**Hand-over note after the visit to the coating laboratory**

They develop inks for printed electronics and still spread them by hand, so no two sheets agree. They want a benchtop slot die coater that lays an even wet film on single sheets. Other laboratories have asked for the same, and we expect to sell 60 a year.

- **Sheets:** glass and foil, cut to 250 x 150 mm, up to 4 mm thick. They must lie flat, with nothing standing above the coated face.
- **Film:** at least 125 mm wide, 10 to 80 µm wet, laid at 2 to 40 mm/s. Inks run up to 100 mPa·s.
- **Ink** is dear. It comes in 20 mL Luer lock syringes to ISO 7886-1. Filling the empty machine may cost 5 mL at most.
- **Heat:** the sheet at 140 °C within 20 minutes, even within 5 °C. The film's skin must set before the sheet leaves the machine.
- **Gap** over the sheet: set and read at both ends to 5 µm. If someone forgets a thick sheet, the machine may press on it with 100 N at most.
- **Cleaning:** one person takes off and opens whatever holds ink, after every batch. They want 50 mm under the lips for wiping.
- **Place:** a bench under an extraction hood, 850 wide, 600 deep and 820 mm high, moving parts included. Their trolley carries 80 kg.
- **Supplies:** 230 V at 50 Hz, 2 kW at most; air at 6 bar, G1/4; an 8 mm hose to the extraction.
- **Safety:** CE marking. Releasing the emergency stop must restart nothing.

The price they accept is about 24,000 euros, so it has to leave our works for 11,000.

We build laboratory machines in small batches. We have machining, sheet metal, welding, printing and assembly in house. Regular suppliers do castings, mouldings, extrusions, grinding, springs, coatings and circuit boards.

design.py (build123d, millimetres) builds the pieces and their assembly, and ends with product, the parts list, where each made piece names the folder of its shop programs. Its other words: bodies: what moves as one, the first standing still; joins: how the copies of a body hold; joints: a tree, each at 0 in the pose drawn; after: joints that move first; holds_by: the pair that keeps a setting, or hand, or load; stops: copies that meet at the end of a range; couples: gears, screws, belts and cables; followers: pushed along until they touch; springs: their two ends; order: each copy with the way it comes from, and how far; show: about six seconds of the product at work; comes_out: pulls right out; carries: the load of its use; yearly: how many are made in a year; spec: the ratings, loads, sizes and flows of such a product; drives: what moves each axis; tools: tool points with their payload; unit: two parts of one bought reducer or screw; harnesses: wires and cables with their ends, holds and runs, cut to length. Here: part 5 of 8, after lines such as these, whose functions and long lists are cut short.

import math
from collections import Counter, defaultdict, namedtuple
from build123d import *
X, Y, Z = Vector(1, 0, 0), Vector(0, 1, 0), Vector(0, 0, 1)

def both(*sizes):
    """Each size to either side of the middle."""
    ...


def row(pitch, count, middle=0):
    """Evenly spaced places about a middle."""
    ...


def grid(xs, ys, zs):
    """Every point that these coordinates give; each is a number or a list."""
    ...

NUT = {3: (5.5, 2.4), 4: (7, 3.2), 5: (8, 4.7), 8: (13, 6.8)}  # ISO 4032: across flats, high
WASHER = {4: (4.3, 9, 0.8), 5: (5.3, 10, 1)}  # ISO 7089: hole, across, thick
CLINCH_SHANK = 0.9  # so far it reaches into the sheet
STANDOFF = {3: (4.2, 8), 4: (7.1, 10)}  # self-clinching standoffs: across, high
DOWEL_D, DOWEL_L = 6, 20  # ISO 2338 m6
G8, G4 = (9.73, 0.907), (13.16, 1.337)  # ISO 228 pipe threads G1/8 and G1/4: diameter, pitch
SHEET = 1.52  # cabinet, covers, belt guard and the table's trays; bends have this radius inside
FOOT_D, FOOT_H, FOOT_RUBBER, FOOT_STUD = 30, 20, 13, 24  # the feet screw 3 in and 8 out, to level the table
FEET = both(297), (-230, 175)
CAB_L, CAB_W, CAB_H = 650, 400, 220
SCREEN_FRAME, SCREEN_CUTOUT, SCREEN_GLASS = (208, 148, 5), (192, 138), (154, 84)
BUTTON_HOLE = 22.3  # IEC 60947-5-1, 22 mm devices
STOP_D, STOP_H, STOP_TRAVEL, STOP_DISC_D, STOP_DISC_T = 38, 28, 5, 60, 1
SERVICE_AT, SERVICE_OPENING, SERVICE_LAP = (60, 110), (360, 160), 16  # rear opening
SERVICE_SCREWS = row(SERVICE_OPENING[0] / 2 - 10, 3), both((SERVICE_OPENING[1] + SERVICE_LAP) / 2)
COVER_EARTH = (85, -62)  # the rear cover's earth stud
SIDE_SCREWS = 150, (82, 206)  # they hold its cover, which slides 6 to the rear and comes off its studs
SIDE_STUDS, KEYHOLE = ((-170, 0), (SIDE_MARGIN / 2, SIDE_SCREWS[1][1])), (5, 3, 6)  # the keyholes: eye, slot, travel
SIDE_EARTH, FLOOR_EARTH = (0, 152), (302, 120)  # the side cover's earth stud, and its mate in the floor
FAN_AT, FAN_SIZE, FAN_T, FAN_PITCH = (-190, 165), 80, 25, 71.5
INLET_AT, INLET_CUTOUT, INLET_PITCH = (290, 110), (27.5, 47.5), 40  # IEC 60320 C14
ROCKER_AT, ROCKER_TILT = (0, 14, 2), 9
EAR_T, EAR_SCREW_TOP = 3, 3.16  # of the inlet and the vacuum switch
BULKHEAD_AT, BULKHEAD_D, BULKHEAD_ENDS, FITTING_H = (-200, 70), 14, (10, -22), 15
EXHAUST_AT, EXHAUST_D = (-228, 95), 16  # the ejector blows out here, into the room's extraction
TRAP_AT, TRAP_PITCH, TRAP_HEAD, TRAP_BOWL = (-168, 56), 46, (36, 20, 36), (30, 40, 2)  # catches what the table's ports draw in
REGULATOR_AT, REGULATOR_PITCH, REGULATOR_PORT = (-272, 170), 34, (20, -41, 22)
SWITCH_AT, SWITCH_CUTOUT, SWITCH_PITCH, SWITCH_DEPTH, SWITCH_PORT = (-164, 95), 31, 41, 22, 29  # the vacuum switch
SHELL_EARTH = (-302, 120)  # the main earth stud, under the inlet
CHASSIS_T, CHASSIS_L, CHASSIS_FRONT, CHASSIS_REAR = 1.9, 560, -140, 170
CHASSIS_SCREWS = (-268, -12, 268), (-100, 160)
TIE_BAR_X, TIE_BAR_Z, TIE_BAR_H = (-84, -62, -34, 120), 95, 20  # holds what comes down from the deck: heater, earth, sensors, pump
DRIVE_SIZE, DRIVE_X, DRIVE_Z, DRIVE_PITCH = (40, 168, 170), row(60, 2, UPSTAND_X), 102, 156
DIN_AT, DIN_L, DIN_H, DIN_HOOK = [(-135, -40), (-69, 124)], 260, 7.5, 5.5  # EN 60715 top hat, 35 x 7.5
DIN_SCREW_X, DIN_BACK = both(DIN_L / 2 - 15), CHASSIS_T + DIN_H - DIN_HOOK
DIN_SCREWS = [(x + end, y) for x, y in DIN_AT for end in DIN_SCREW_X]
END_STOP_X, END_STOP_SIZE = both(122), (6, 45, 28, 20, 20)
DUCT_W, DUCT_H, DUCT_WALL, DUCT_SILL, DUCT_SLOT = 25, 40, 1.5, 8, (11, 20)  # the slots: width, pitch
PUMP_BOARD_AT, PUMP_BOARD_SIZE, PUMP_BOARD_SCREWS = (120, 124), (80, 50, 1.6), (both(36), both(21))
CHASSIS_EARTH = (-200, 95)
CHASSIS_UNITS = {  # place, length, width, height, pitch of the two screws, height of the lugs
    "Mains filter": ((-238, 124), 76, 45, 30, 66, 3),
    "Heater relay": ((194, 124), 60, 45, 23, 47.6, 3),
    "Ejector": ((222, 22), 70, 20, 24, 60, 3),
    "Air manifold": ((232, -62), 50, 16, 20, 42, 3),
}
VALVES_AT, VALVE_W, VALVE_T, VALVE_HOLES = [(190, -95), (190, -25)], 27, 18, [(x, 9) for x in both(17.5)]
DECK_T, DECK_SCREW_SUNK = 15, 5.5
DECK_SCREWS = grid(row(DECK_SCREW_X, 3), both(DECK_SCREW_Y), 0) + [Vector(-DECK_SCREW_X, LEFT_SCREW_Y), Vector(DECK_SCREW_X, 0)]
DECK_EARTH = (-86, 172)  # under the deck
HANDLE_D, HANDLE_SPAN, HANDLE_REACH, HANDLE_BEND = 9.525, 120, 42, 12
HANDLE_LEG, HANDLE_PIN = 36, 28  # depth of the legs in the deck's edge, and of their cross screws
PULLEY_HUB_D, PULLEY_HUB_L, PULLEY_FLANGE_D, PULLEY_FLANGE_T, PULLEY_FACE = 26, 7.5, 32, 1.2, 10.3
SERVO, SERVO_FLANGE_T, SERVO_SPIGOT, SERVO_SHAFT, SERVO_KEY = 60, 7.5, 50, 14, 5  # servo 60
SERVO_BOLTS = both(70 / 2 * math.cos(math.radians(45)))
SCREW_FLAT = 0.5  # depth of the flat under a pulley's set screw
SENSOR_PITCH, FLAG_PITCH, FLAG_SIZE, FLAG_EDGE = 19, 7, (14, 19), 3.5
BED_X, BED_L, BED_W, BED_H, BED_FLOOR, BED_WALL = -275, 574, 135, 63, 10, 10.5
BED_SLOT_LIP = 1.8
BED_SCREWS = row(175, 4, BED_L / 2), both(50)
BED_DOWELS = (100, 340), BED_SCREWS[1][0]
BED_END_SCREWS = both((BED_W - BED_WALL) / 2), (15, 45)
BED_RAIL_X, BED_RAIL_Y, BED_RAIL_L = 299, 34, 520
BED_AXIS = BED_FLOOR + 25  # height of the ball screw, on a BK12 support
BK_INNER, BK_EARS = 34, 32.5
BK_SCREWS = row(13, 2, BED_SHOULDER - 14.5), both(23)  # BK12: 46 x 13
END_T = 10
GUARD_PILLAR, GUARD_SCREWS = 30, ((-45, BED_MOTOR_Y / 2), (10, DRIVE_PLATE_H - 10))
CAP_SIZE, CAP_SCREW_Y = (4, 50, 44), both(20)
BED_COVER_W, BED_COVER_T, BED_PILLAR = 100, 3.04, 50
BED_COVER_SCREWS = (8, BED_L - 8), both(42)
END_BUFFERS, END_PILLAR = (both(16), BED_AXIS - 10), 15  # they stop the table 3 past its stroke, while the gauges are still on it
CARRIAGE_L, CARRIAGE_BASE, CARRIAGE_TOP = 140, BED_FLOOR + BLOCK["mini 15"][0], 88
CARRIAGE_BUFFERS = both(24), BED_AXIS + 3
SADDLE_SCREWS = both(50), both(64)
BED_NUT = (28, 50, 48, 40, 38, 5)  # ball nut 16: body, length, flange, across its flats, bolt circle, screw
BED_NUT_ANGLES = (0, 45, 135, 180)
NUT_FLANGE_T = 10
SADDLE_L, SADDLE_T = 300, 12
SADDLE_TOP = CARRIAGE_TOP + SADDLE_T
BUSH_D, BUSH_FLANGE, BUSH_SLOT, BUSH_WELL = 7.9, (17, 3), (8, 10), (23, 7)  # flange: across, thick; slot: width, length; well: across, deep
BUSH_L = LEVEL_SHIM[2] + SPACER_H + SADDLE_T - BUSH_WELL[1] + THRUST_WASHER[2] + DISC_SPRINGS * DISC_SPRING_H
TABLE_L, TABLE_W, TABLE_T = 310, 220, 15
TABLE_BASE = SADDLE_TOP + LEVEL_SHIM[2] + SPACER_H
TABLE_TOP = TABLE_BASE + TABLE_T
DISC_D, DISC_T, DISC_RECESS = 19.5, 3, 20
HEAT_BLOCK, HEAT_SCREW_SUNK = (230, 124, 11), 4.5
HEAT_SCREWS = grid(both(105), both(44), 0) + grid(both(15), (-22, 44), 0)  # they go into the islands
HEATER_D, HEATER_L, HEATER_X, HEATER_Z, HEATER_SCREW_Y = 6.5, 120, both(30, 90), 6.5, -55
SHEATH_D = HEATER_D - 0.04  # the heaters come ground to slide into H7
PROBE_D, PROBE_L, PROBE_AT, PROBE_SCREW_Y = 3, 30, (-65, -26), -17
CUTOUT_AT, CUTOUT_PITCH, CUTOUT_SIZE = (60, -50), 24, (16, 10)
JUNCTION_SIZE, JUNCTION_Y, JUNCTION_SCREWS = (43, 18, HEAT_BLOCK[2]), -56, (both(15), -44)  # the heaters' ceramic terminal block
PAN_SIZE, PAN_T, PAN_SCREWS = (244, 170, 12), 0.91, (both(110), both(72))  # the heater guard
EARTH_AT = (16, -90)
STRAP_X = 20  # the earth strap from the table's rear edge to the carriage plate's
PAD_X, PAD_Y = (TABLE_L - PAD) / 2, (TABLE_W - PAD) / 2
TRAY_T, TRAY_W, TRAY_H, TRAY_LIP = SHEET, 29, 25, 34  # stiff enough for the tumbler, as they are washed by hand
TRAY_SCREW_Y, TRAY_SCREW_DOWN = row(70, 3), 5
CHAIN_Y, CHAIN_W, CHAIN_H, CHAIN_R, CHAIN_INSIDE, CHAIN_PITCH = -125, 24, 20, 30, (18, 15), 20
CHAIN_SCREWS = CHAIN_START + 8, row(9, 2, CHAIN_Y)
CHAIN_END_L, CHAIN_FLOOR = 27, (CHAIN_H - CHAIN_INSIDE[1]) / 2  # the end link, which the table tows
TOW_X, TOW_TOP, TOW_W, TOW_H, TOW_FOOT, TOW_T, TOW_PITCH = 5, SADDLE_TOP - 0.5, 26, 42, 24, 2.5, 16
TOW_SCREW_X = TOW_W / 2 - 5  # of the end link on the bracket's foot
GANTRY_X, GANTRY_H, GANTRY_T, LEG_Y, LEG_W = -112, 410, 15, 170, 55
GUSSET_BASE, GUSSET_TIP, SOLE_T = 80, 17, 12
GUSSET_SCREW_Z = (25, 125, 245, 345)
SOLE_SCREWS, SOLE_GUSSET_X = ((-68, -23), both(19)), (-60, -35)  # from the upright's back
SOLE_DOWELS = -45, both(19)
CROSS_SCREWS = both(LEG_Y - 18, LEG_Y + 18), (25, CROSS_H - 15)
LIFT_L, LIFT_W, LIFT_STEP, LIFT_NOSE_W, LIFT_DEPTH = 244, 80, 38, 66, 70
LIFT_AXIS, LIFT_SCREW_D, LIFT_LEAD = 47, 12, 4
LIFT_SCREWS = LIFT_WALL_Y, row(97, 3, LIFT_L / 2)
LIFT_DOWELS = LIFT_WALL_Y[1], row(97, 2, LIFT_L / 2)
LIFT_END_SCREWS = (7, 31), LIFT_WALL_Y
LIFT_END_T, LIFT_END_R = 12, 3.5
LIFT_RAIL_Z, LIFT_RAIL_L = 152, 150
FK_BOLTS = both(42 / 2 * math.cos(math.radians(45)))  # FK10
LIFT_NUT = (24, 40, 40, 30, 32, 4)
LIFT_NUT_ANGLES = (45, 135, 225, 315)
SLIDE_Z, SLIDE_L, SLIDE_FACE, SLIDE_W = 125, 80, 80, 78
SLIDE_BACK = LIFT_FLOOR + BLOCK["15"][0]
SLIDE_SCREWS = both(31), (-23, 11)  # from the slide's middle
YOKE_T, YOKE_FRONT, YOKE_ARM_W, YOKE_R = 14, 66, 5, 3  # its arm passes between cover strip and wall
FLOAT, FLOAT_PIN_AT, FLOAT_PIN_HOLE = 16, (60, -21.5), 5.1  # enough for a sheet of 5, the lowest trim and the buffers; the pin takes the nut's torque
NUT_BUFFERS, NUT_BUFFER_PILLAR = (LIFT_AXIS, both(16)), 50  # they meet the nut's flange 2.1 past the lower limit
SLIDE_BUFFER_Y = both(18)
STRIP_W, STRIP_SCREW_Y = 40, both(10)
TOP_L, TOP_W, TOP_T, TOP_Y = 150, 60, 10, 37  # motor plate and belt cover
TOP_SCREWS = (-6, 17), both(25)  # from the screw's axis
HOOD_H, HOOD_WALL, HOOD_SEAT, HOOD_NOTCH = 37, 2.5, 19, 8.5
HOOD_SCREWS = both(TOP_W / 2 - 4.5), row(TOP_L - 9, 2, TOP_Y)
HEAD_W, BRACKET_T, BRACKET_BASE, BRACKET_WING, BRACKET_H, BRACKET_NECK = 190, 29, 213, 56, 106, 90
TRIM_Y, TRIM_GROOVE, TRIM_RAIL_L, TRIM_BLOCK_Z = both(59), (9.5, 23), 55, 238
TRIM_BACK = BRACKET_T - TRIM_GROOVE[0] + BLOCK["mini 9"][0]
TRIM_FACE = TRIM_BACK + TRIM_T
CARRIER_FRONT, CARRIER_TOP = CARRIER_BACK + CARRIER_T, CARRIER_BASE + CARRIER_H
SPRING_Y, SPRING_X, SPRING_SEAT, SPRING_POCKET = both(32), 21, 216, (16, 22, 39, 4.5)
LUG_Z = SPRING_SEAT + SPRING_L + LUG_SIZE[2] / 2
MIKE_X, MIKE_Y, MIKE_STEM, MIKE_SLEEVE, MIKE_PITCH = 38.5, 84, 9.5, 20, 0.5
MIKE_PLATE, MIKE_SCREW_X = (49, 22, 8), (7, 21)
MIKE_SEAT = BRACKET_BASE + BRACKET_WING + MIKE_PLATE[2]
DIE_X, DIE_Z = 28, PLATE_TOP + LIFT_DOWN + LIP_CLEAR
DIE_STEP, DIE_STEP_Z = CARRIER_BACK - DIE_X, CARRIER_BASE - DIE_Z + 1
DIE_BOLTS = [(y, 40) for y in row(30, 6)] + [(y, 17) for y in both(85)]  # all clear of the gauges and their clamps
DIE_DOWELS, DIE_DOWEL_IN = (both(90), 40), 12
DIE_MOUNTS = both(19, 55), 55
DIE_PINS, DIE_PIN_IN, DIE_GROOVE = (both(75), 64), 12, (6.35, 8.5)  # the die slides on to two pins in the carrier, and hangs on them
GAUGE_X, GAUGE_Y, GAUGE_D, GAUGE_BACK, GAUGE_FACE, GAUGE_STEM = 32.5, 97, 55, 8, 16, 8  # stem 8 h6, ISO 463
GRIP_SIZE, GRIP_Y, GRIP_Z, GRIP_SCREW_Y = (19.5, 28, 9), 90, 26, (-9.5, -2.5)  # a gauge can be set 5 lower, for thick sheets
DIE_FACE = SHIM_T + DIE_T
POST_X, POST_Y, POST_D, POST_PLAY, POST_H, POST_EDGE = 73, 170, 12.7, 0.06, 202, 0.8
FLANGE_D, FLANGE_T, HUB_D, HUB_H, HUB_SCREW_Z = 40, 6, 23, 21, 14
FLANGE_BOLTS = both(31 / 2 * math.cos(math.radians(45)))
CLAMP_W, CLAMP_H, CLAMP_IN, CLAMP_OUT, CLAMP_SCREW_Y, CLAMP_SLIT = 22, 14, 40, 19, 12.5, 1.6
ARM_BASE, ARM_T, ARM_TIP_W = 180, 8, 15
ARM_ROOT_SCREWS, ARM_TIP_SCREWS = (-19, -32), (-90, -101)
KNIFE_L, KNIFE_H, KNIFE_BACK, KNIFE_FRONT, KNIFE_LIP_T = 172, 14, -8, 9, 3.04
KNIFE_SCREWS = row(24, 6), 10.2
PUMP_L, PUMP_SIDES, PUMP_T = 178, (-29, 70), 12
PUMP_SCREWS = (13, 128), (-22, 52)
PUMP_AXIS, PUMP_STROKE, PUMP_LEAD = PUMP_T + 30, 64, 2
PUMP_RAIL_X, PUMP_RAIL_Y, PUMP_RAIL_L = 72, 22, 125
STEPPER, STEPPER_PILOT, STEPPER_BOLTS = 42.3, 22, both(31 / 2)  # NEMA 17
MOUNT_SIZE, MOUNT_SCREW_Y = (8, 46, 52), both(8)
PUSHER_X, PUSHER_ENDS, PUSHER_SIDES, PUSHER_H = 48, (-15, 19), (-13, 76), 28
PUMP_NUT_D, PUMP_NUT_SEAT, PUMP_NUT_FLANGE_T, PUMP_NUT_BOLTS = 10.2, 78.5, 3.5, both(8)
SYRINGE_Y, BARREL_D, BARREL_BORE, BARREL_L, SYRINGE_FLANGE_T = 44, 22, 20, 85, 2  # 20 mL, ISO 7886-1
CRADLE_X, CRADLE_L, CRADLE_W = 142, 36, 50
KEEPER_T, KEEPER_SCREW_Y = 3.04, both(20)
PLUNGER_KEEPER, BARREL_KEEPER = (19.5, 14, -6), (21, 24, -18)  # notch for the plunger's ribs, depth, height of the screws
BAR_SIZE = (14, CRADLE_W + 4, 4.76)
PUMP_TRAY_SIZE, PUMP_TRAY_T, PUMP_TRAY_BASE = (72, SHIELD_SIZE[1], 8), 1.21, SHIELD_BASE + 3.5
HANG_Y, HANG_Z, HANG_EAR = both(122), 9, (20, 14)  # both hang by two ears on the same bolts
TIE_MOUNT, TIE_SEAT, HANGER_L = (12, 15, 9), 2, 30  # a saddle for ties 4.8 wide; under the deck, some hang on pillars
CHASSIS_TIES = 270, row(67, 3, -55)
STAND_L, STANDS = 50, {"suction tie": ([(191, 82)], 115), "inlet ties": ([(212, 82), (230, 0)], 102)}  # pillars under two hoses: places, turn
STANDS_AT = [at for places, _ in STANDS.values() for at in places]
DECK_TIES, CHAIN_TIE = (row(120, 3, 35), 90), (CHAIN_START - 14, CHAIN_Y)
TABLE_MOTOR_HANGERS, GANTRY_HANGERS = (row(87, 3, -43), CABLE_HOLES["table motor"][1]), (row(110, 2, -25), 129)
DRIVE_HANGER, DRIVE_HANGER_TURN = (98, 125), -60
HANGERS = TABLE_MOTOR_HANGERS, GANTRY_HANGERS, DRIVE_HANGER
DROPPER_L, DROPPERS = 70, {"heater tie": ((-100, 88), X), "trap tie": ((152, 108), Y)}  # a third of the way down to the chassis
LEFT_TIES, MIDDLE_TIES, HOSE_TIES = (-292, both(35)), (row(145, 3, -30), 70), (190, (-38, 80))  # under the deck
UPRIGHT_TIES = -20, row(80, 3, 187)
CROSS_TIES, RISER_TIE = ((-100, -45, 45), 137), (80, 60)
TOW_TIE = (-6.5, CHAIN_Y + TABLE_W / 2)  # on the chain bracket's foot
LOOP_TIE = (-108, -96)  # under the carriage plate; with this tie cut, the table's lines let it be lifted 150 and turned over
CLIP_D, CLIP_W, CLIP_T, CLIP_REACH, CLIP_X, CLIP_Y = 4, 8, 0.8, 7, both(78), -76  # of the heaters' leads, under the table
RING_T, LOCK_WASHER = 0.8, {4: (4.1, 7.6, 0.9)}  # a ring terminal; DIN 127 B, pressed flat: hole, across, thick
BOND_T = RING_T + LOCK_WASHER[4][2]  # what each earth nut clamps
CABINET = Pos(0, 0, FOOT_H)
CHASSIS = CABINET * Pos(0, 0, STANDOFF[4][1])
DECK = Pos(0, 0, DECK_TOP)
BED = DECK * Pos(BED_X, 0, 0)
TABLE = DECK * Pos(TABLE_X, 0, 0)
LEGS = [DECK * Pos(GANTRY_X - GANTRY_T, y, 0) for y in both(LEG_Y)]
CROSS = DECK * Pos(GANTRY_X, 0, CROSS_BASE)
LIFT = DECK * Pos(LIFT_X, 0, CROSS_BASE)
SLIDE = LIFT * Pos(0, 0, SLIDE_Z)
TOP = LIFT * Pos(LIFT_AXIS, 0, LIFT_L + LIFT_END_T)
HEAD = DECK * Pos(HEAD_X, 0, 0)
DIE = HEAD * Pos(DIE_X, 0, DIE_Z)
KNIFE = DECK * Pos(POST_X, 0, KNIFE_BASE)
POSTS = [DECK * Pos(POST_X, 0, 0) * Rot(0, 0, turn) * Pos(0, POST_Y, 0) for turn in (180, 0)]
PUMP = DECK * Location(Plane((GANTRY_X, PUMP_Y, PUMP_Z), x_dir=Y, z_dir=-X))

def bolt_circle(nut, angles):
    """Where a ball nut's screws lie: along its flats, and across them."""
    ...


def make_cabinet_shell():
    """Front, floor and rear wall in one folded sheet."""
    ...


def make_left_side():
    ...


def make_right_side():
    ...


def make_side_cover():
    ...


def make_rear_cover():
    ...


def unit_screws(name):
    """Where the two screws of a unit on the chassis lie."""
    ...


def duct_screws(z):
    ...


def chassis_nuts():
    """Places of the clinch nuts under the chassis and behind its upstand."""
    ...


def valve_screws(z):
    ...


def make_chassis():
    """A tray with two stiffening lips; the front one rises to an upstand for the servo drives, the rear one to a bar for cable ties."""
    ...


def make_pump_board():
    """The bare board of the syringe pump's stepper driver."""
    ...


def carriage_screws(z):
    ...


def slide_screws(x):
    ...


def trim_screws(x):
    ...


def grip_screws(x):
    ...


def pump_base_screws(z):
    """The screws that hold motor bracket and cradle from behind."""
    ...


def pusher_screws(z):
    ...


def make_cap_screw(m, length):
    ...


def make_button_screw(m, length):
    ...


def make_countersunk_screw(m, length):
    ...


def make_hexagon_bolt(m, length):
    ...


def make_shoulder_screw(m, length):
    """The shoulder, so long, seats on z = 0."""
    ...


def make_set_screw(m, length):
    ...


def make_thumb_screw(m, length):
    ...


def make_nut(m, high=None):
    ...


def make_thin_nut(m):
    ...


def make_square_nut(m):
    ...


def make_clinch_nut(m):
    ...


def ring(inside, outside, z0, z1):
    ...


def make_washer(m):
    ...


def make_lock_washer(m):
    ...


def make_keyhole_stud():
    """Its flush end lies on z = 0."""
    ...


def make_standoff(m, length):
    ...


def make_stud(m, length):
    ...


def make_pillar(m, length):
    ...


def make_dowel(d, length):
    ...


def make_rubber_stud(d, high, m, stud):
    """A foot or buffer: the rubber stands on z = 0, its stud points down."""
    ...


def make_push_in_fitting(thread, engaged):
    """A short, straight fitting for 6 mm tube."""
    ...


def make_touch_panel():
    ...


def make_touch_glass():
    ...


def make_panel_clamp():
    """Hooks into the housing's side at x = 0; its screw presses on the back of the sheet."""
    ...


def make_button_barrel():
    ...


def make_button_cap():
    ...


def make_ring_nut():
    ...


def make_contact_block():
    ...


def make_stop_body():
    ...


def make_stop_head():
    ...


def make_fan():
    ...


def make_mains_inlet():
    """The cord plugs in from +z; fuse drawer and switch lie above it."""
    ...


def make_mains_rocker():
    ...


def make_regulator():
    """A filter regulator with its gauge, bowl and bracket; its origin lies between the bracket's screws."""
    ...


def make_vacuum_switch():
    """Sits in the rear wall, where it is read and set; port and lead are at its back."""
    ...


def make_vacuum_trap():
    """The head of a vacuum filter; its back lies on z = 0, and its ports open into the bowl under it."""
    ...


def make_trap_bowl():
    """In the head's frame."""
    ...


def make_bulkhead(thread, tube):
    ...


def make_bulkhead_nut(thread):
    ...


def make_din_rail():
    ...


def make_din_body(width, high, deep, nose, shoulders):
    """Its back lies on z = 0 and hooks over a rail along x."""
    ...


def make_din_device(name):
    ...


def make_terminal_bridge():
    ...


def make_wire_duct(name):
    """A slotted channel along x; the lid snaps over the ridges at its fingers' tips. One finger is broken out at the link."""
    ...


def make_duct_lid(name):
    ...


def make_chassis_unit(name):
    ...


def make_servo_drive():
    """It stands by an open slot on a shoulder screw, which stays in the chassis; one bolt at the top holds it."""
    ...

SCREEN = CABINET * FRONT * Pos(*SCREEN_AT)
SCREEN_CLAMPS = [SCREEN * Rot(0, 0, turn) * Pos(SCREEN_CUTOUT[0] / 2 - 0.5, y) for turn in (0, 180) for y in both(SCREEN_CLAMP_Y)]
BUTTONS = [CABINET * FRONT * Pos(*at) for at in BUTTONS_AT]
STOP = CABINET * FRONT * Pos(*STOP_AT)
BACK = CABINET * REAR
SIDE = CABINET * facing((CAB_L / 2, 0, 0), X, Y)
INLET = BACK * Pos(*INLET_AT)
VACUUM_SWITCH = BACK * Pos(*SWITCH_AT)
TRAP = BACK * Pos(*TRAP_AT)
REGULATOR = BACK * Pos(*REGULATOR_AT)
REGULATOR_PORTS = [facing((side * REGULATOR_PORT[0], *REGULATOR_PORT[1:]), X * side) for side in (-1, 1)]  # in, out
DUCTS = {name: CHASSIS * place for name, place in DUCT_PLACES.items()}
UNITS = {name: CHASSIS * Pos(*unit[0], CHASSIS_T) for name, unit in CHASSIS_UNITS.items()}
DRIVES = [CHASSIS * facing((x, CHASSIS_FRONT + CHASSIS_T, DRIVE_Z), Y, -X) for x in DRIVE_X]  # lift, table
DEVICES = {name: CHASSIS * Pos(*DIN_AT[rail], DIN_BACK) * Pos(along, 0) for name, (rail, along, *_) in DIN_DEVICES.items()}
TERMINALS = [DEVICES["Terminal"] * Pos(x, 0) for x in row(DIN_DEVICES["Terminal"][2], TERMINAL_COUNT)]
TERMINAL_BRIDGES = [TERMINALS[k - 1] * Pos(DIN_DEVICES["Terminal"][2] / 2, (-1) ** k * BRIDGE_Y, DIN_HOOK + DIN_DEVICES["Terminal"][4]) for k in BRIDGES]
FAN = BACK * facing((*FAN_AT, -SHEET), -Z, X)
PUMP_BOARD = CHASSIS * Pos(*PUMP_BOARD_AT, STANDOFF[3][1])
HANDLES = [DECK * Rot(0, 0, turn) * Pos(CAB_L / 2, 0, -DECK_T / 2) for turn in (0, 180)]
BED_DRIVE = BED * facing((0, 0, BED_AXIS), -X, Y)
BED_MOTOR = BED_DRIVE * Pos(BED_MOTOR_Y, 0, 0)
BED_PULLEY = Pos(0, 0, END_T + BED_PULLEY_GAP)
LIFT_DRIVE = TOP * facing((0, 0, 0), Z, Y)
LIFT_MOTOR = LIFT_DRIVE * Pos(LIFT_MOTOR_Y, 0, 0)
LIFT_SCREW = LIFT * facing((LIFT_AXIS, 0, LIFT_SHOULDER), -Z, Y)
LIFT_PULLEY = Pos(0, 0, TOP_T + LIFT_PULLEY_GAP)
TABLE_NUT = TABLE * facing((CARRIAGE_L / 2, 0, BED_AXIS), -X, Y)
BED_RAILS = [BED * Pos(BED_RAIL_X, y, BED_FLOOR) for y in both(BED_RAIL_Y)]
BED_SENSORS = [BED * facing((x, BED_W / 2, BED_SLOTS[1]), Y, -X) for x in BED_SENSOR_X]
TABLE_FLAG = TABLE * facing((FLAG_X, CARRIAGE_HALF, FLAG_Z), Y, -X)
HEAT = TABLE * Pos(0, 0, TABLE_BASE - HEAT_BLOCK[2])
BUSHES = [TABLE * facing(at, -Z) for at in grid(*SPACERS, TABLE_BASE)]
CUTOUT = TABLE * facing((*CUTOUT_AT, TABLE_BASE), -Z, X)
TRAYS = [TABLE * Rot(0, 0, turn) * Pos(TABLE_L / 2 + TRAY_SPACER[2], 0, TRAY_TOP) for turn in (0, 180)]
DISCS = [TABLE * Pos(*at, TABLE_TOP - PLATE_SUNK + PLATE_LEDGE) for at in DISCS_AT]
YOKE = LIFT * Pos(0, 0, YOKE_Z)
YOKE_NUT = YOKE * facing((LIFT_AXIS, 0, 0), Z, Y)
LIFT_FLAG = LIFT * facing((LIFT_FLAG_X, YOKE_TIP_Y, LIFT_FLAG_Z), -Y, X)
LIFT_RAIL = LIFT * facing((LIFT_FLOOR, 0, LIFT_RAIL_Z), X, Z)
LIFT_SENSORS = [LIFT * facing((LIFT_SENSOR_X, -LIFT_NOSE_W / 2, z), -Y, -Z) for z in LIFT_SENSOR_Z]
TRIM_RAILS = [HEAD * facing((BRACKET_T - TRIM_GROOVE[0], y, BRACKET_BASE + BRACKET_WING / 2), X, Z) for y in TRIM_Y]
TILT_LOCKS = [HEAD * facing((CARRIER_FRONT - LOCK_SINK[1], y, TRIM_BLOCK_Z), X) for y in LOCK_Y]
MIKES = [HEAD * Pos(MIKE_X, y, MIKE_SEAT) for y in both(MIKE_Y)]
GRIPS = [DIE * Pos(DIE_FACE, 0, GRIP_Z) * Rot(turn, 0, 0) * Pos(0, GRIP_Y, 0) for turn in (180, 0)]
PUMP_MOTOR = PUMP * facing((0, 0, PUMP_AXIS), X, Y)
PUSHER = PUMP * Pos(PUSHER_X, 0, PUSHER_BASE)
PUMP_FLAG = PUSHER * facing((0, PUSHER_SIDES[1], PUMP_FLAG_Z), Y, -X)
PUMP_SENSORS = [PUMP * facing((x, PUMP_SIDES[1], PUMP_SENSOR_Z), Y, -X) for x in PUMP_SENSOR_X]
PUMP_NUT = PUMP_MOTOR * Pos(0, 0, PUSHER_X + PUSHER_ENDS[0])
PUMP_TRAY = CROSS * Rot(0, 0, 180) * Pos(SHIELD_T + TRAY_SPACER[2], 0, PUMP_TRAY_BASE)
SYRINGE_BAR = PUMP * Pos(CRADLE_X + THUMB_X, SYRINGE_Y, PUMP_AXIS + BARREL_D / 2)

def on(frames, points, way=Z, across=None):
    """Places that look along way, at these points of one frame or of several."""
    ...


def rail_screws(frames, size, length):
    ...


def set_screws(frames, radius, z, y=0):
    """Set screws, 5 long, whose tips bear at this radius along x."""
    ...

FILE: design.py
BUFFERS = (on(BED, grid(BED_L - END_PILLAR, *END_BUFFERS), -X) + on(TABLE, grid(-CARRIAGE_L / 2, *CARRIAGE_BUFFERS), -X)
           + on(SLIDE, grid(LIFT_AXIS, SLIDE_BUFFER_Y, SLIDE_L / 2)) + on(LIFT, grid(*NUT_BUFFERS, NUT_BUFFER_PILLAR)))
CLIPS = on(TABLE, grid(CLIP_X, CLIP_Y, TABLE_BASE), -Z, -X)
TIE_MOUNTS = {  # each row of them, with x along its cable
    "chassis ties": on(CHASSIS, grid(*CHASSIS_TIES, CHASSIS_T), Z, Y),
    "bar ties": on(CHASSIS, grid(TIE_BAR_X, CHASSIS_REAR, TIE_BAR_Z), Y, Z),
    **{job: on(CHASSIS * Pos(0, 0, CHASSIS_T + STAND_L), places, Z, X.rotate(Axis.Z, turn)) for job, (places, turn) in STANDS.items()},
    "table motor ties": on(DECK, grid(*TABLE_MOTOR_HANGERS, -DECK_T - HANGER_L), -Z, X)
                        + on(DECK, grid(*DRIVE_HANGER, -DECK_T - HANGER_L), -Z, X.rotate(Axis.Z, DRIVE_HANGER_TURN)),
    **{job: on(DECK, [(*at, -DECK_T - DROPPER_L)], -Z, along) for job, (at, along) in DROPPERS.items()},
    "gantry ties": on(DECK, grid(*GANTRY_HANGERS, -DECK_T - HANGER_L), -Z, X),
    "left ties": on(DECK, grid(*LEFT_TIES, -DECK_T), -Z, Y),
    "middle ties": on(DECK, grid(*MIDDLE_TIES, -DECK_T), -Z, X),
    "hose ties": on(DECK, grid(*HOSE_TIES, -DECK_T), -Z, Y),
    "bed ties": on(DECK, grid(*DECK_TIES, 0), Z, X),
    "chain tie": on(DECK, [CHAIN_TIE], Z, X),
    "tow tie": on(TABLE * Pos(TOW_X, -TABLE_W / 2, TOW_TOP), [(*TOW_TIE, TOW_T - TOW_H)], Z, X),
    "loop tie": on(TABLE, [(*LOOP_TIE, CARRIAGE_TOP)], -Z, Y),
    "upright ties": on(LEGS[1], grid(0, *UPRIGHT_TIES), -X, Z),
    "cross ties": on(CROSS, grid(0, *CROSS_TIES), -X, Y),
    "riser tie": on(CROSS, grid(0, *RISER_TIE), -X, Z),
}

# ---------------------------------------------------------------- fastenings: what each is for, its standard part and its places

# The pulleys' set screws, the shoulder screws, and the screws of motors, ball nuts and supports go in with medium thread locker.
FASTENINGS = {
    "deck nuts": ("Clinch nut M5", on(CABINET * Pos(0, 0, CAB_H - SHEET), DECK_SCREWS[:6], -Z)),
    "left deck nut": ("Clinch nut M5", on(CABINET * Pos(0, 0, CAB_H - SHEET), DECK_SCREWS[6:7], -Z)),
    "right deck nut": ("Clinch nut M5", on(CABINET * Pos(0, 0, CAB_H - SHEET), DECK_SCREWS[7:], -Z)),
    "rear nuts": ("Clinch nut M4", on(BACK * Pos(*SERVICE_AT), grid(*SERVICE_SCREWS, -SHEET), -Z)
                  + on(REGULATOR, grid(both(REGULATOR_PITCH / 2), 0, -SHEET), -Z) + on(TRAP, grid(both(TRAP_PITCH / 2), 0, -SHEET), -Z)),
    "floor standoffs": ("Standoff M4x10", on(CABINET, grid(*CHASSIS_SCREWS, 0))),
    "shell earth": ("Stud M4x16", on(CABINET, [SHELL_EARTH])),
    "shell earth nut": ("Nut M4", on(CABINET, [(*SHELL_EARTH, SHEET)])),
    "inlet earth nut": ("Nut M4", on(CABINET, [(*SHELL_EARTH, SHEET + NUT[4][1] + BOND_T)])),
    "main earth nut": ("Nut M4", on(CABINET, [(*SHELL_EARTH, SHEET + 2 * (NUT[4][1] + BOND_T))])),
    "foot nuts": ("Clinch nut M8", on(CABINET, grid(*FEET, SHEET))),
    "foot locks": ("Thin nut M8", on(CABINET, grid(*FEET, 0), -Z)),
    "panel clamps": ("Set screw M4x25", on(SCREEN_CLAMPS, [(5, 0, -SHEET - 25)], -Z)),
    "cover earth": ("Stud M4x16", on(BACK * Pos(*SERVICE_AT), [(*COVER_EARTH, SHEET)], -Z)),
    "cover earth nut": ("Nut M4", on(BACK * Pos(*SERVICE_AT), [COVER_EARTH], -Z)),
    "cover bond nut": ("Nut M4", on(BACK * Pos(*SERVICE_AT), [(*COVER_EARTH, -NUT[4][1] - BOND_T)], -Z)),
    "rear cover": ("Button screw M4x8", on(BACK * Pos(*SERVICE_AT), grid(*SERVICE_SCREWS, SHEET))),
    "side nuts": ("Clinch nut M4", on(SIDE, grid(*SIDE_SCREWS, -SHEET), -Z)),
    "floor earth": ("Stud M4x16", on(CABINET, [FLOOR_EARTH])),
    "floor earth nut": ("Nut M4", on(CABINET, [(*FLOOR_EARTH, SHEET)])),
    "floor bond nut": ("Nut M4", on(CABINET, [(*FLOOR_EARTH, SHEET + NUT[4][1] + BOND_T)])),
    "side earth": ("Stud M4x16", on(SIDE, [(*SIDE_EARTH, SHEET)], -Z)),
    "side earth nut": ("Nut M4", on(SIDE, [SIDE_EARTH], -Z)),
    "side bond nut": ("Nut M4", on(SIDE, [(*SIDE_EARTH, -NUT[4][1] - BOND_T)], -Z)),
    "side cover": ("Button screw M4x8", on(SIDE, grid(*SIDE_SCREWS, SHEET))),
    "regulator": ("Button screw M4x8", on(REGULATOR, grid(both(REGULATOR_PITCH / 2), 0, 2))),
    "trap": ("Button screw M4x8", on(TRAP, grid(both(TRAP_PITCH / 2), 0, EAR_T))),
    "fan": ("Button screw M4x35", on(BACK * Pos(*FAN_AT), grid(both(FAN_PITCH / 2), both(FAN_PITCH / 2), 0))),
    "fan nuts": ("Nut M4", on(BACK * Pos(*FAN_AT), grid(both(FAN_PITCH / 2), both(FAN_PITCH / 2), -SHEET - FAN_T), -Z)),
    "inlet": ("Countersunk screw M3x10", on(INLET, grid(both(INLET_PITCH / 2), 0, EAR_SCREW_TOP))),
    "inlet nuts": ("Nut M3", on(INLET, grid(both(INLET_PITCH / 2), 0, -SHEET), -Z)),
    "vacuum switch": ("Countersunk screw M3x10", on(VACUUM_SWITCH, grid(both(SWITCH_PITCH / 2), 0, EAR_SCREW_TOP))),
    "vacuum switch nuts": ("Nut M3", on(VACUUM_SWITCH, grid(both(SWITCH_PITCH / 2), 0, -SHEET), -Z)),
    "chassis nuts": ("Clinch nut M4", on(CHASSIS, chassis_nuts()[0], -Z) + on(CHASSIS, chassis_nuts()[1], -Y)
                     + on(CHASSIS, grid(TIE_BAR_X, CHASSIS_REAR - CHASSIS_T, TIE_BAR_Z), -Y)),
    "chassis earth": ("Stud M4x16", on(CHASSIS, [CHASSIS_EARTH])),
    "chassis earth nut": ("Nut M4", on(CHASSIS, [(*CHASSIS_EARTH, CHASSIS_T)])),
    "chassis bond nut": ("Nut M4", on(CHASSIS, [(*CHASSIS_EARTH, CHASSIS_T + NUT[4][1] + BOND_T)])),
    "board standoffs": ("Standoff M3x8", on(PUMP_BOARD, grid(*PUMP_BOARD_SCREWS, -STANDOFF[3][1]))),
    "pump board": ("Button screw M3x6", on(PUMP_BOARD, grid(*PUMP_BOARD_SCREWS, PUMP_BOARD_SIZE[2]))),
    "ducts": ("Button screw M4x8", on(CHASSIS, duct_screws(DUCT_WALL))),
    "device rails": ("Button screw M4x8", on(CHASSIS * Pos(0, 0, CHASSIS_T + 1), DIN_SCREWS)),
    "chassis units": ("Cap screw M4x10", on(CHASSIS, [(*at, CHASSIS_T + unit[-1]) for name, unit in CHASSIS_UNITS.items() for at in unit_screws(name)])),
    "drive studs": ("Shoulder screw M4x6", on(CHASSIS, grid(DRIVE_X, CHASSIS_FRONT + CLINCH_SHANK, DRIVE_Z - DRIVE_PITCH / 2), Y)),
    "servo drives": ("Hexagon bolt M4x10", on(DRIVES, [(0, DRIVE_PITCH / 2, 4)])),
    "valves": ("Cap screw M3x25", on(CHASSIS, valve_screws(CHASSIS_T + VALVE_T))),
    "valve nuts": ("Clinch nut M3", on(CHASSIS, valve_screws(0), -Z)),
    "stands": ("Pillar M4x50", on(CHASSIS * Pos(0, 0, CHASSIS_T), STANDS_AT)),
    "chassis": ("Button screw M4x8", on(CHASSIS, grid(*CHASSIS_SCREWS, CHASSIS_T))),
    "handles": ("Cap screw M4x10", on(HANDLES, grid(-HANDLE_PIN, both(HANDLE_SPAN / 2), -DECK_T / 2), -Z)),
    "deck": ("Cap screw M5x16", on(DECK * Pos(0, 0, -DECK_SCREW_SUNK), DECK_SCREWS)),
    "deck earth": ("Hexagon bolt M4x8", on(DECK, [(*DECK_EARTH, -DECK_T - BOND_T)], -Z)),
    "hangers": ("Pillar M4x30", on(DECK, [at for places in HANGERS for at in grid(*places, -DECK_T)], -Z)),
    "droppers": ("Pillar M4x70", on(DECK, [(*at, -DECK_T) for at, _ in DROPPERS.values()], -Z)),
    **{job: ("Button screw M4x8", on(places, [(0, 0, TIE_SEAT)])) for job, places in TIE_MOUNTS.items()},
    "tow tie nut": ("Nut M4", on(TIE_MOUNTS["tow tie"], [(0, 0, -TOW_T)], -Z)),
    "clips": ("Button screw M3x6", on(CLIPS, [(0, CLIP_REACH, CLIP_T)])),

    "bed": ("Cap screw M5x16", on(BED, grid(*BED_SCREWS, BED_FLOOR - 5))),
    "bed dowels": ("Dowel 6x20", on(BED, grid(*BED_DOWELS, -DOWEL_L / 2))),
    "bed rails": ("Cap screw M3x12", rail_screws(BED_RAILS, "mini 15", BED_RAIL_L)),
    "carriage": ("Cap screw M3x20", on(TABLE, carriage_screws(CARRIAGE_BASE + 16.5))),
    "table nut": ("Cap screw M5x20", on(TABLE_NUT * Pos(0, 0, -NUT_FLANGE_T), bolt_circle(BED_NUT, [-a for a in BED_NUT_ANGLES]), -Z)),
    "table support": ("Cap screw M6x40", on(BED, grid(*BK_SCREWS, BED_FLOOR + BK_EARS))),
    "end plate": ("Cap screw M4x16", on(BED, grid(BED_L + END_T - 4.5, *BED_END_SCREWS), X)),
    "buffer pillars": (f"Pillar M4x{END_PILLAR}", on(BED, grid(BED_L, *END_BUFFERS), -X)),
    "bearing cap": ("Button screw M3x12", on(BED, grid(BED_L + END_T + CAP_SIZE[0], CAP_SCREW_Y, BED_AXIS), X)),
    "drive plate": ("Cap screw M4x16", on(BED, grid(4.5 - END_T, *BED_END_SCREWS), -X)),
    "table motor": ("Cap screw M5x25", on(BED_MOTOR, grid(SERVO_BOLTS, SERVO_BOLTS, -SERVO_FLANGE_T), -Z)),
    "table motor washers": ("Washer M5", on(BED_MOTOR, grid(SERVO_BOLTS, SERVO_BOLTS, END_T))),
    "table motor nuts": ("Nut M5", on(BED_MOTOR, grid(SERVO_BOLTS, SERVO_BOLTS, END_T + WASHER[5][2]))),
    "table screw pulley": ("Set screw M4x5", set_screws(BED_DRIVE * BED_PULLEY, 5 - SCREW_FLAT, PULLEY_HUB_L / 2)),
    "table motor pulley": ("Set screw M4x5", set_screws(BED_MOTOR * BED_PULLEY, SERVO_SHAFT / 2 + 2, PULLEY_HUB_L / 2)),
    "guard pillars": ("Pillar M4x30", on(BED, grid(-END_T, *GUARD_SCREWS), -X)),
    "belt guard": ("Button screw M4x8", on(BED, grid(-END_T - GUARD_PILLAR - SHEET, *GUARD_SCREWS), -X)),
    "cover pillars": ("Pillar M4x50", on(BED, grid(*BED_COVER_SCREWS, BED_FLOOR))),
    "bed cover": ("Button screw M4x8", on(BED, grid(*BED_COVER_SCREWS, BED_FLOOR + BED_PILLAR + BED_COVER_T))),
    "slot nuts": ("Square nut M3", on(BED_SENSORS, grid(both(SENSOR_PITCH / 2), 0, -BED_SLOT_LIP), -Z)),
    "bed sensors": ("Button screw M3x8", on(BED_SENSORS, grid(both(SENSOR_PITCH / 2), 0, 3))),
    "table flag": ("Button screw M3x8", on(TABLE_FLAG, grid(both(FLAG_PITCH / 2), 0, SHEET))),
    "chain": ("Button screw M3x8", on(DECK, grid(*CHAIN_SCREWS, CHAIN_FLOOR))),
    "chain end": ("Button screw M3x8", on(TABLE, grid(TOW_X + TOW_SCREW_X, CHAIN_SCREWS[1], 2 * CHAIN_R + CHAIN_FLOOR))),
    "chain end nuts": ("Nut M3", on(TABLE, grid(TOW_X + TOW_SCREW_X, CHAIN_SCREWS[1], TOW_TOP - TOW_H), -Z)),

    "carriage plate": ("Cap screw M6x20", on(TABLE, grid(*SADDLE_SCREWS, SADDLE_TOP - 6.5))),
    "chain bracket": ("Button screw M4x8", on(TABLE, grid(row(TOW_PITCH, 2, TOW_X), -TABLE_W / 2 - TOW_T, SADDLE_TOP - SADDLE_T / 2), -Y)),
    "heater guard": ("Button screw M3x6", on(TABLE, grid(*PAN_SCREWS, SADDLE_TOP + PAN_T))),
    "vacuum plate": ("Countersunk screw M4x10", on(DISCS, [(0, 0, DISC_T - 0.02)])),
    "heater block": ("Cap screw M3x12", on(HEAT * Pos(0, 0, HEAT_SCREW_SUNK), HEAT_SCREWS, -Z)),
    "heater terminals": ("Cap screw M3x12", on(HEAT, grid(*JUNCTION_SCREWS, HEAT_SCREW_SUNK), -Z)),
    "heaters": ("Set screw M3x3", on(HEAT, grid(HEATER_X, HEATER_SCREW_Y, HEATER_Z - SHEATH_D / 2 - 3)
                                     + grid(PROBE_AT[0], PROBE_SCREW_Y, HEATER_Z - PROBE_D / 2 - 3), -Z)),
    "zero pads": ("Cap screw M3x12", on(TABLE, grid(PAD_X, both(PAD_Y), TABLE_BASE + 2.5), -Z)),
    "cut-out": ("Button screw M3x6", on(CUTOUT, grid(both(CUTOUT_PITCH / 2), 0, 0.5))),
    "table earth": ("Countersunk screw M4x25", on(TABLE, [(*EARTH_AT, TABLE_TOP - 0.2)])),
    "table earth nut": ("Nut M4", on(TABLE, [(*EARTH_AT, TABLE_BASE)], -Z)),
    "table bond nut": ("Nut M4", on(TABLE, [(*EARTH_AT, TABLE_BASE - NUT[4][1] - BOND_T)], -Z)),
    "table": ("Countersunk screw M5x35", on(BUSHES, [(0, 0, BUSH_L + BUSH_FLANGE[1])])),
    "table strap": ("Hexagon bolt M4x8", on(TABLE, [(STRAP_X, TABLE_W / 2 + BOND_T, TABLE_BASE + TABLE_T / 2)], Y)),
    "carriage strap": ("Hexagon bolt M4x8", on(TABLE, [(STRAP_X, TABLE_W / 2 + BOND_T, CARRIAGE_TOP + SADDLE_T / 2)], Y)),
    "trays": ("Hexagon bolt M4x12", on(TRAYS, grid(TRAY_T, TRAY_SCREW_Y, -TRAY_SCREW_DOWN), X)),

    "gussets": ("Cap screw M6x20", on(LEGS, grid(SOLE_GUSSET_X, 0, 7), -Z)),
    "uprights": ("Cap screw M6x20", on(LEGS, grid(GANTRY_T - 7, 0, GUSSET_SCREW_Z), X)),
    "gantry feet": ("Cap screw M5x16", on(LEGS, grid(*SOLE_SCREWS, SOLE_T - 5.5))),
    "gantry dowels": ("Dowel 6x20", on(LEGS, grid(*SOLE_DOWELS, -DOWEL_L / 2))),
    "cross plate": ("Cap screw M6x20", on(CROSS, grid(GANTRY_T - 7, *CROSS_SCREWS), X)),

    "lift rail": ("Cap screw M4x16", rail_screws(LIFT_RAIL, "15", LIFT_RAIL_L)),
    "lift slide": ("Cap screw M5x30", on(SLIDE, slide_screws(SLIDE_BACK + 22), X)),
    "lift nut": ("Cap screw M4x20", on(YOKE_NUT * Pos(0, 0, -NUT_FLANGE_T), bolt_circle(LIFT_NUT, LIFT_NUT_ANGLES), -Z)),
    "lift support": ("Cap screw M4x20", on(LIFT_SCREW, grid(FK_BOLTS, FK_BOLTS, -2))),
    "lift top": ("Cap screw M4x16", on(LIFT, grid(*LIFT_END_SCREWS, LIFT_L + LIFT_END_T - 4.5))),
    "lift bottom": ("Cap screw M4x16", on(LIFT, grid(*LIFT_END_SCREWS, 4.5 - LIFT_END_T), -Z)),
    "float pin": (f"Shoulder screw M4x{YOKE_T + FLOAT}", on(YOKE, [(*FLOAT_PIN_AT, YOKE_T)], -Z)),
    "nut buffer pillars": (f"Pillar M4x{NUT_BUFFER_PILLAR}", on(LIFT, grid(*NUT_BUFFERS, 0))),
    "lift strip": ("Button screw M3x5", on(LIFT, grid(LIFT_DEPTH, STRIP_SCREW_Y, row(LIFT_L + LIFT_END_T, 2, LIFT_L / 2)), X)),
    "motor plate washers": ("Washer M4", on(TOP, grid(*TOP_SCREWS, TOP_T))),
    "motor plate": ("Cap screw M4x20", on(TOP, grid(*TOP_SCREWS, TOP_T + WASHER[4][2]))),
    "lift motor": ("Cap screw M5x16", on(LIFT_MOTOR, grid(SERVO_BOLTS, SERVO_BOLTS, -SERVO_FLANGE_T), -Z)),
    "lift screw pulley": ("Set screw M4x5", set_screws(LIFT_DRIVE * LIFT_PULLEY, 4 - SCREW_FLAT, PULLEY_HUB_L / 2)),
    "lift motor pulley": ("Set screw M4x5", set_screws(LIFT_MOTOR * LIFT_PULLEY, SERVO_SHAFT / 2 + 2, PULLEY_HUB_L / 2)),
    "belt cover": ("Cap screw M3x25", on(TOP, grid(*HOOD_SCREWS, TOP_T + HOOD_SEAT))),
    "lift sensors": ("Button screw M3x8", on(LIFT_SENSORS, grid(both(SENSOR_PITCH / 2), 0, 3))),
    "lift flag": ("Button screw M3x8", on(LIFT_FLAG, grid(0, both(FLAG_PITCH / 2), SHEET))),
    "lift": ("Cap screw M5x20", on(CROSS, grid(5.5, *LIFT_SCREWS), -X)),
    "lift dowels": ("Dowel 6x20", on(LIFT, grid(DOWEL_L / 2, *LIFT_DOWELS), -X)),

    "head bracket": ("Cap screw M5x30", on(SLIDE, grid(SLIDE_FACE + BRACKET_T - 7.5, *SLIDE_SCREWS), X)),
    "trim rails": ("Cap screw M3x8", rail_screws(TRIM_RAILS, "mini 9", TRIM_RAIL_L)),
    "spring lugs": ("Cap screw M4x12", on(HEAD, grid(TRIM_FACE - 4.5, SPRING_Y, LUG_Z), X)),
    "trim slide": ("Cap screw M3x8", on(HEAD, trim_screws(TRIM_FACE - 3.5), X)),
    "tilt pin": ("Dowel 6x20", on(HEAD, [(TRIM_BACK, 0, TRIM_BLOCK_Z)], X)),
    "tilt washers": ("Washer M5", TILT_LOCKS),
    "tilt locks": ("Cap screw M5x12", on(TILT_LOCKS, [(0, 0, WASHER[5][2])])),
    "micrometer brackets": ("Cap screw M4x12", on(HEAD, grid(MIKE_SCREW_X, both(MIKE_Y), MIKE_SEAT - 4.5))),
    "micrometers": ("Set screw M4x5", set_screws(MIKES, MIKE_STEM / 2, -MIKE_PLATE[2] / 2)),
    "die pins": ("Dowel 6x20", on(DIE, grid(DIE_STEP + DIE_PIN_IN, *DIE_PINS), -X)),
    "die dowels": ("Dowel 6x20", on(DIE, grid(-DIE_DOWEL_IN, *DIE_DOWELS), X)),
    "die bolts": ("Cap screw M4x25", on(DIE, [(DIE_FACE - 4.5, y, z) for y, z in DIE_BOLTS], X)),
    "die": ("Cap screw M5x20", on(DIE, grid(CARRIER_FRONT - DIE_X - 6, *DIE_MOUNTS), X)),
    "gauge clamps": ("Cap screw M3x25", on(DIE, grip_screws(DIE_FACE + GRIP_SIZE[0]), X)),
    "gauges": ("Set screw M4x5", set_screws(GRIPS, GAUGE_X - DIE_FACE + GAUGE_STEM / 2, 0, GAUGE_Y - GRIP_Y)),

    "post flanges": ("Cap screw M3x10", on(POSTS, grid(FLANGE_BOLTS, FLANGE_BOLTS, FLANGE_T - 3.2))),
    "posts": ("Set screw M4x5", set_screws(POSTS, (POST_D - POST_PLAY) / 2, HUB_SCREW_Z)),
    "post clamps": ("Cap screw M4x16", on(POSTS, [(CLAMP_W / 2 - 4.5, CLAMP_SCREW_Y, ARM_BASE - CLAMP_H / 2)], X)),
    "knife arms": ("Cap screw M4x10", on(POSTS, grid(0, ARM_ROOT_SCREWS + ARM_TIP_SCREWS, ARM_BASE + ARM_T - 4.5))),
    "knife lip": ("Button screw M3x8", on(KNIFE, grid(KNIFE_BACK - KNIFE_LIP_T, *KNIFE_SCREWS), -X)),

    "pump blocks": ("Cap screw M4x16", on(PUMP, pump_base_screws(4.5), -Z)),
    "pump rail": ("Cap screw M3x12", rail_screws(PUMP * Pos(PUMP_RAIL_X, PUMP_RAIL_Y, PUMP_T), "mini 15", PUMP_RAIL_L)),
    "pump motor": ("Cap screw M3x12", on(PUMP_MOTOR, grid(STEPPER_BOLTS, STEPPER_BOLTS, MOUNT_SIZE[0]))),
    "pump nut": ("Cap screw M3x8", on(PUMP_NUT, grid(0, PUMP_NUT_BOLTS, -PUMP_NUT_FLANGE_T), -Z)),
    "pusher": ("Cap screw M3x20", on(PUSHER, pusher_screws(16.5))),
    "plunger keeper": ("Thumb screw M4x40", on(PUMP * Pos(PUSHER_X, SYRINGE_Y, PUMP_AXIS), grid(PUSHER_ENDS[0], KEEPER_SCREW_Y, PLUNGER_KEEPER[2]), -X)),
    "barrel keeper": ("Thumb screw M4x40", on(PUMP * Pos(CRADLE_X, SYRINGE_Y, PUMP_AXIS), grid(CRADLE_L, KEEPER_SCREW_Y, BARREL_KEEPER[2]), X)),
    "pump sensors": ("Button screw M3x8", on(PUMP_SENSORS, grid(both(SENSOR_PITCH / 2), 0, 3))),
    "pump flag": ("Button screw M3x8", on(PUMP_FLAG, grid(both(FLAG_PITCH / 2), 0, SHEET))),
    "syringe clamp": ("Thumb screw M4x25", on(SYRINGE_BAR, grid(0, KEEPER_SCREW_Y, BAR_SIZE[2]))),
    "pump": ("Cap screw M4x16", on(PUMP, grid(*PUMP_SCREWS, PUMP_T - 4.5))),
    "pump tray": ("Hexagon bolt M4x12", on(PUMP_TRAY, grid(PUMP_TRAY_T, HANG_Y, HANG_Z - PUMP_TRAY_BASE), X)),
}
for bond in ("inlet earth nut", "main earth nut", "chassis bond nut", "cover bond nut", "floor bond nut", "side bond nut",
             "deck earth", "table bond nut", "table strap", "carriage strap"):
    FASTENINGS[f"{bond} washer"] = ("Lock washer M4", on(FASTENINGS[bond][1], [(0, 0, -LOCK_WASHER[4][2])]))
FASTENERS = {  # how each family is drawn and ordered
    "Cap screw": (make_cap_screw, "ISO4762"), "Button screw": (make_button_screw, "ISO7380"), "Hexagon bolt": (make_hexagon_bolt, "ISO4017"),
    "Countersunk screw": (make_countersunk_screw, "ISO10642"), "Set screw": (make_set_screw, "ISO4026"),
    "Nut": (make_nut, "ISO4032"), "Clinch nut": (make_clinch_nut, "CLINCH"), "Standoff": (make_standoff, "STANDOFF"),
    "Stud": (make_stud, "STUD"), "Dowel": (make_dowel, "ISO2338"), "Square nut": (make_square_nut, "square nut DIN 562"),
    "Pillar": (make_pillar, "male-female hexagon standoff"), "Thumb screw": (make_thumb_screw, "knurled thumb screw"),
    "Thin nut": (make_thin_nut, "ISO4035"), "Shoulder screw": (make_shoulder_screw, "shoulder screw"),
    "Washer": (make_washer, "ISO7089"), "Lock washer": (make_lock_washer, "spring lock washer DIN 127 B"),
}


def each(places, piece):
    return [place * piece for place in places]


def fasteners(kind):
    """Every copy of one standard part."""
    family, _, size = kind.rpartition(" ")
    piece = FASTENERS[family][0](*(int(n) for n in size.lstrip("M").split("x")))
    return each([place for name, places in FASTENINGS.values() if name == kind for place in places], piece)


if __name__ == "__main__":
    assembly = Compound(children=[
        CABINET * make_cabinet_shell(),  # Cabinet shell-1
        CABINET * Pos(-CAB_L / 2, 0, 0) * make_left_side(),  # Left side-1
        CABINET * Pos(CAB_L / 2, 0, 0) * make_right_side(),  # Right side-1
        BACK * Pos(*SERVICE_AT) * make_rear_cover(),  # Rear cover-1
        SIDE * make_side_cover(),  # Side cover-1
        *each(on(SIDE, grid(*SIDE_STUDS, SHEET), -Z), make_keyhole_stud()),  # Keyhole stud
        *each(on(CABINET, grid(*FEET, FOOT_RUBBER - FOOT_H), -Z), make_rubber_stud(FOOT_D, FOOT_RUBBER, 8, FOOT_STUD)),  # Rubber foot
        SCREEN * make_touch_panel(),  # Touch panel-1
        SCREEN * Pos(0, 0, SCREEN_FRAME[2] - 1.5) * make_touch_glass(),  # Touch glass-1
        *each(SCREEN_CLAMPS, make_panel_clamp()),  # Panel clamp
        *each(BUTTONS, make_button_barrel()),  # Button barrel
        *each(BUTTONS, make_button_cap()),  # Button cap
        *each(BUTTONS, make_ring_nut()),  # Button nut
        *each(BUTTONS, make_contact_block()),  # Button contacts
        STOP * ring(BUTTON_HOLE, STOP_DISC_D, 0, STOP_DISC_T),  # Stop disc-1
        STOP * make_stop_body(),  # Stop body-1
        STOP * make_stop_head(),  # Stop head-1
        STOP * make_ring_nut(),  # Stop nut-1
        STOP * make_contact_block(),  # Stop contacts-1
        FAN * make_fan(),  # Fan-1
        INLET * make_mains_inlet(),  # Mains inlet-1
        INLET * Pos(ROCKER_AT) * Rot(0, -ROCKER_TILT, 0) * make_mains_rocker(),  # Mains rocker-1
        REGULATOR * make_regulator(),  # Filter regulator-1
        *each([REGULATOR * port for port in REGULATOR_PORTS], make_push_in_fitting(G4[0], 8)),  # Regulator fitting
        BACK * Pos(*BULKHEAD_AT) * make_bulkhead(BULKHEAD_D, 6),  # Bulkhead union-1
        BACK * Pos(*BULKHEAD_AT) * make_bulkhead_nut(BULKHEAD_D),  # Bulkhead nut-1
        BACK * Pos(*EXHAUST_AT) * make_bulkhead(EXHAUST_D, 8),  # Exhaust union-1
        BACK * Pos(*EXHAUST_AT) * make_bulkhead_nut(EXHAUST_D),  # Exhaust nut-1
        TRAP * make_vacuum_trap(),  # Vacuum trap-1
        TRAP * make_trap_bowl(),  # Trap bowl-1
        VACUUM_SWITCH * make_vacuum_switch(),  # Vacuum switch-1

        CHASSIS * make_chassis(),  # Chassis-1
        *each(on(CHASSIS * Pos(0, 0, CHASSIS_T), DIN_AT), make_din_rail()),  # Device rail
        DEVICES["Power supply"] * make_din_device("Power supply"),  # Power supply-1
        DEVICES["Controller"] * make_din_device("Controller"),  # Controller-1
        DEVICES["Analogue module"] * make_din_device("Analogue module"),  # Analogue module-1
        DEVICES["Safety relay"] * make_din_device("Safety relay"),  # Safety relay-1
        DEVICES["Breaker"] * make_din_device("Breaker"),  # Breaker-1
        DEVICES["Contactor"] * make_din_device("Contactor"),  # Contactor-1
        DEVICES["Heater fuse"] * make_din_device("Heater fuse"),  # Heater fuse-1
        DEVICES["Sensor block"] * make_din_device("Sensor block"),  # Sensor block-1
        DEVICES["Supply block"] * make_din_device("Supply block"),  # Supply block-1
        *each(TERMINALS, make_din_device("Terminal")),  # Terminal
        *each(TERMINAL_BRIDGES, make_terminal_bridge()),  # Terminal bridge
        *each(on(on(CHASSIS, DIN_AT), grid(END_STOP_X, 0, DIN_BACK)), make_din_body(*END_STOP_SIZE)),  # End stop
        DUCTS["Main"] * make_wire_duct("Main"),  # Main duct-1
        DUCTS["Front"] * make_wire_duct("Front"),  # Front duct-1
        DUCTS["Link"] * make_wire_duct("Link"),  # Link duct-1
        DUCTS["Main"] * Pos(0, 0, DUCT_H) * make_duct_lid("Main"),  # Main duct lid-1
        DUCTS["Front"] * Pos(0, 0, DUCT_H) * make_duct_lid("Front"),  # Front duct lid-1
        DUCTS["Link"] * Pos(0, 0, DUCT_H) * make_duct_lid("Link"),  # Link duct lid-1
        PUMP_BOARD * make_pump_board(),  # Pump board-1
        UNITS["Mains filter"] * make_chassis_unit("Mains filter"),  # Mains filter-1
        UNITS["Heater relay"] * make_chassis_unit("Heater relay"),  # Heater relay-1
        UNITS["Ejector"] * make_chassis_unit("Ejector"),  # Ejector-1
        UNITS["Air manifold"] * make_chassis_unit("Air manifold"),  # Air manifold-1
        *each(DRIVES, make_servo_drive()),  # Servo drive
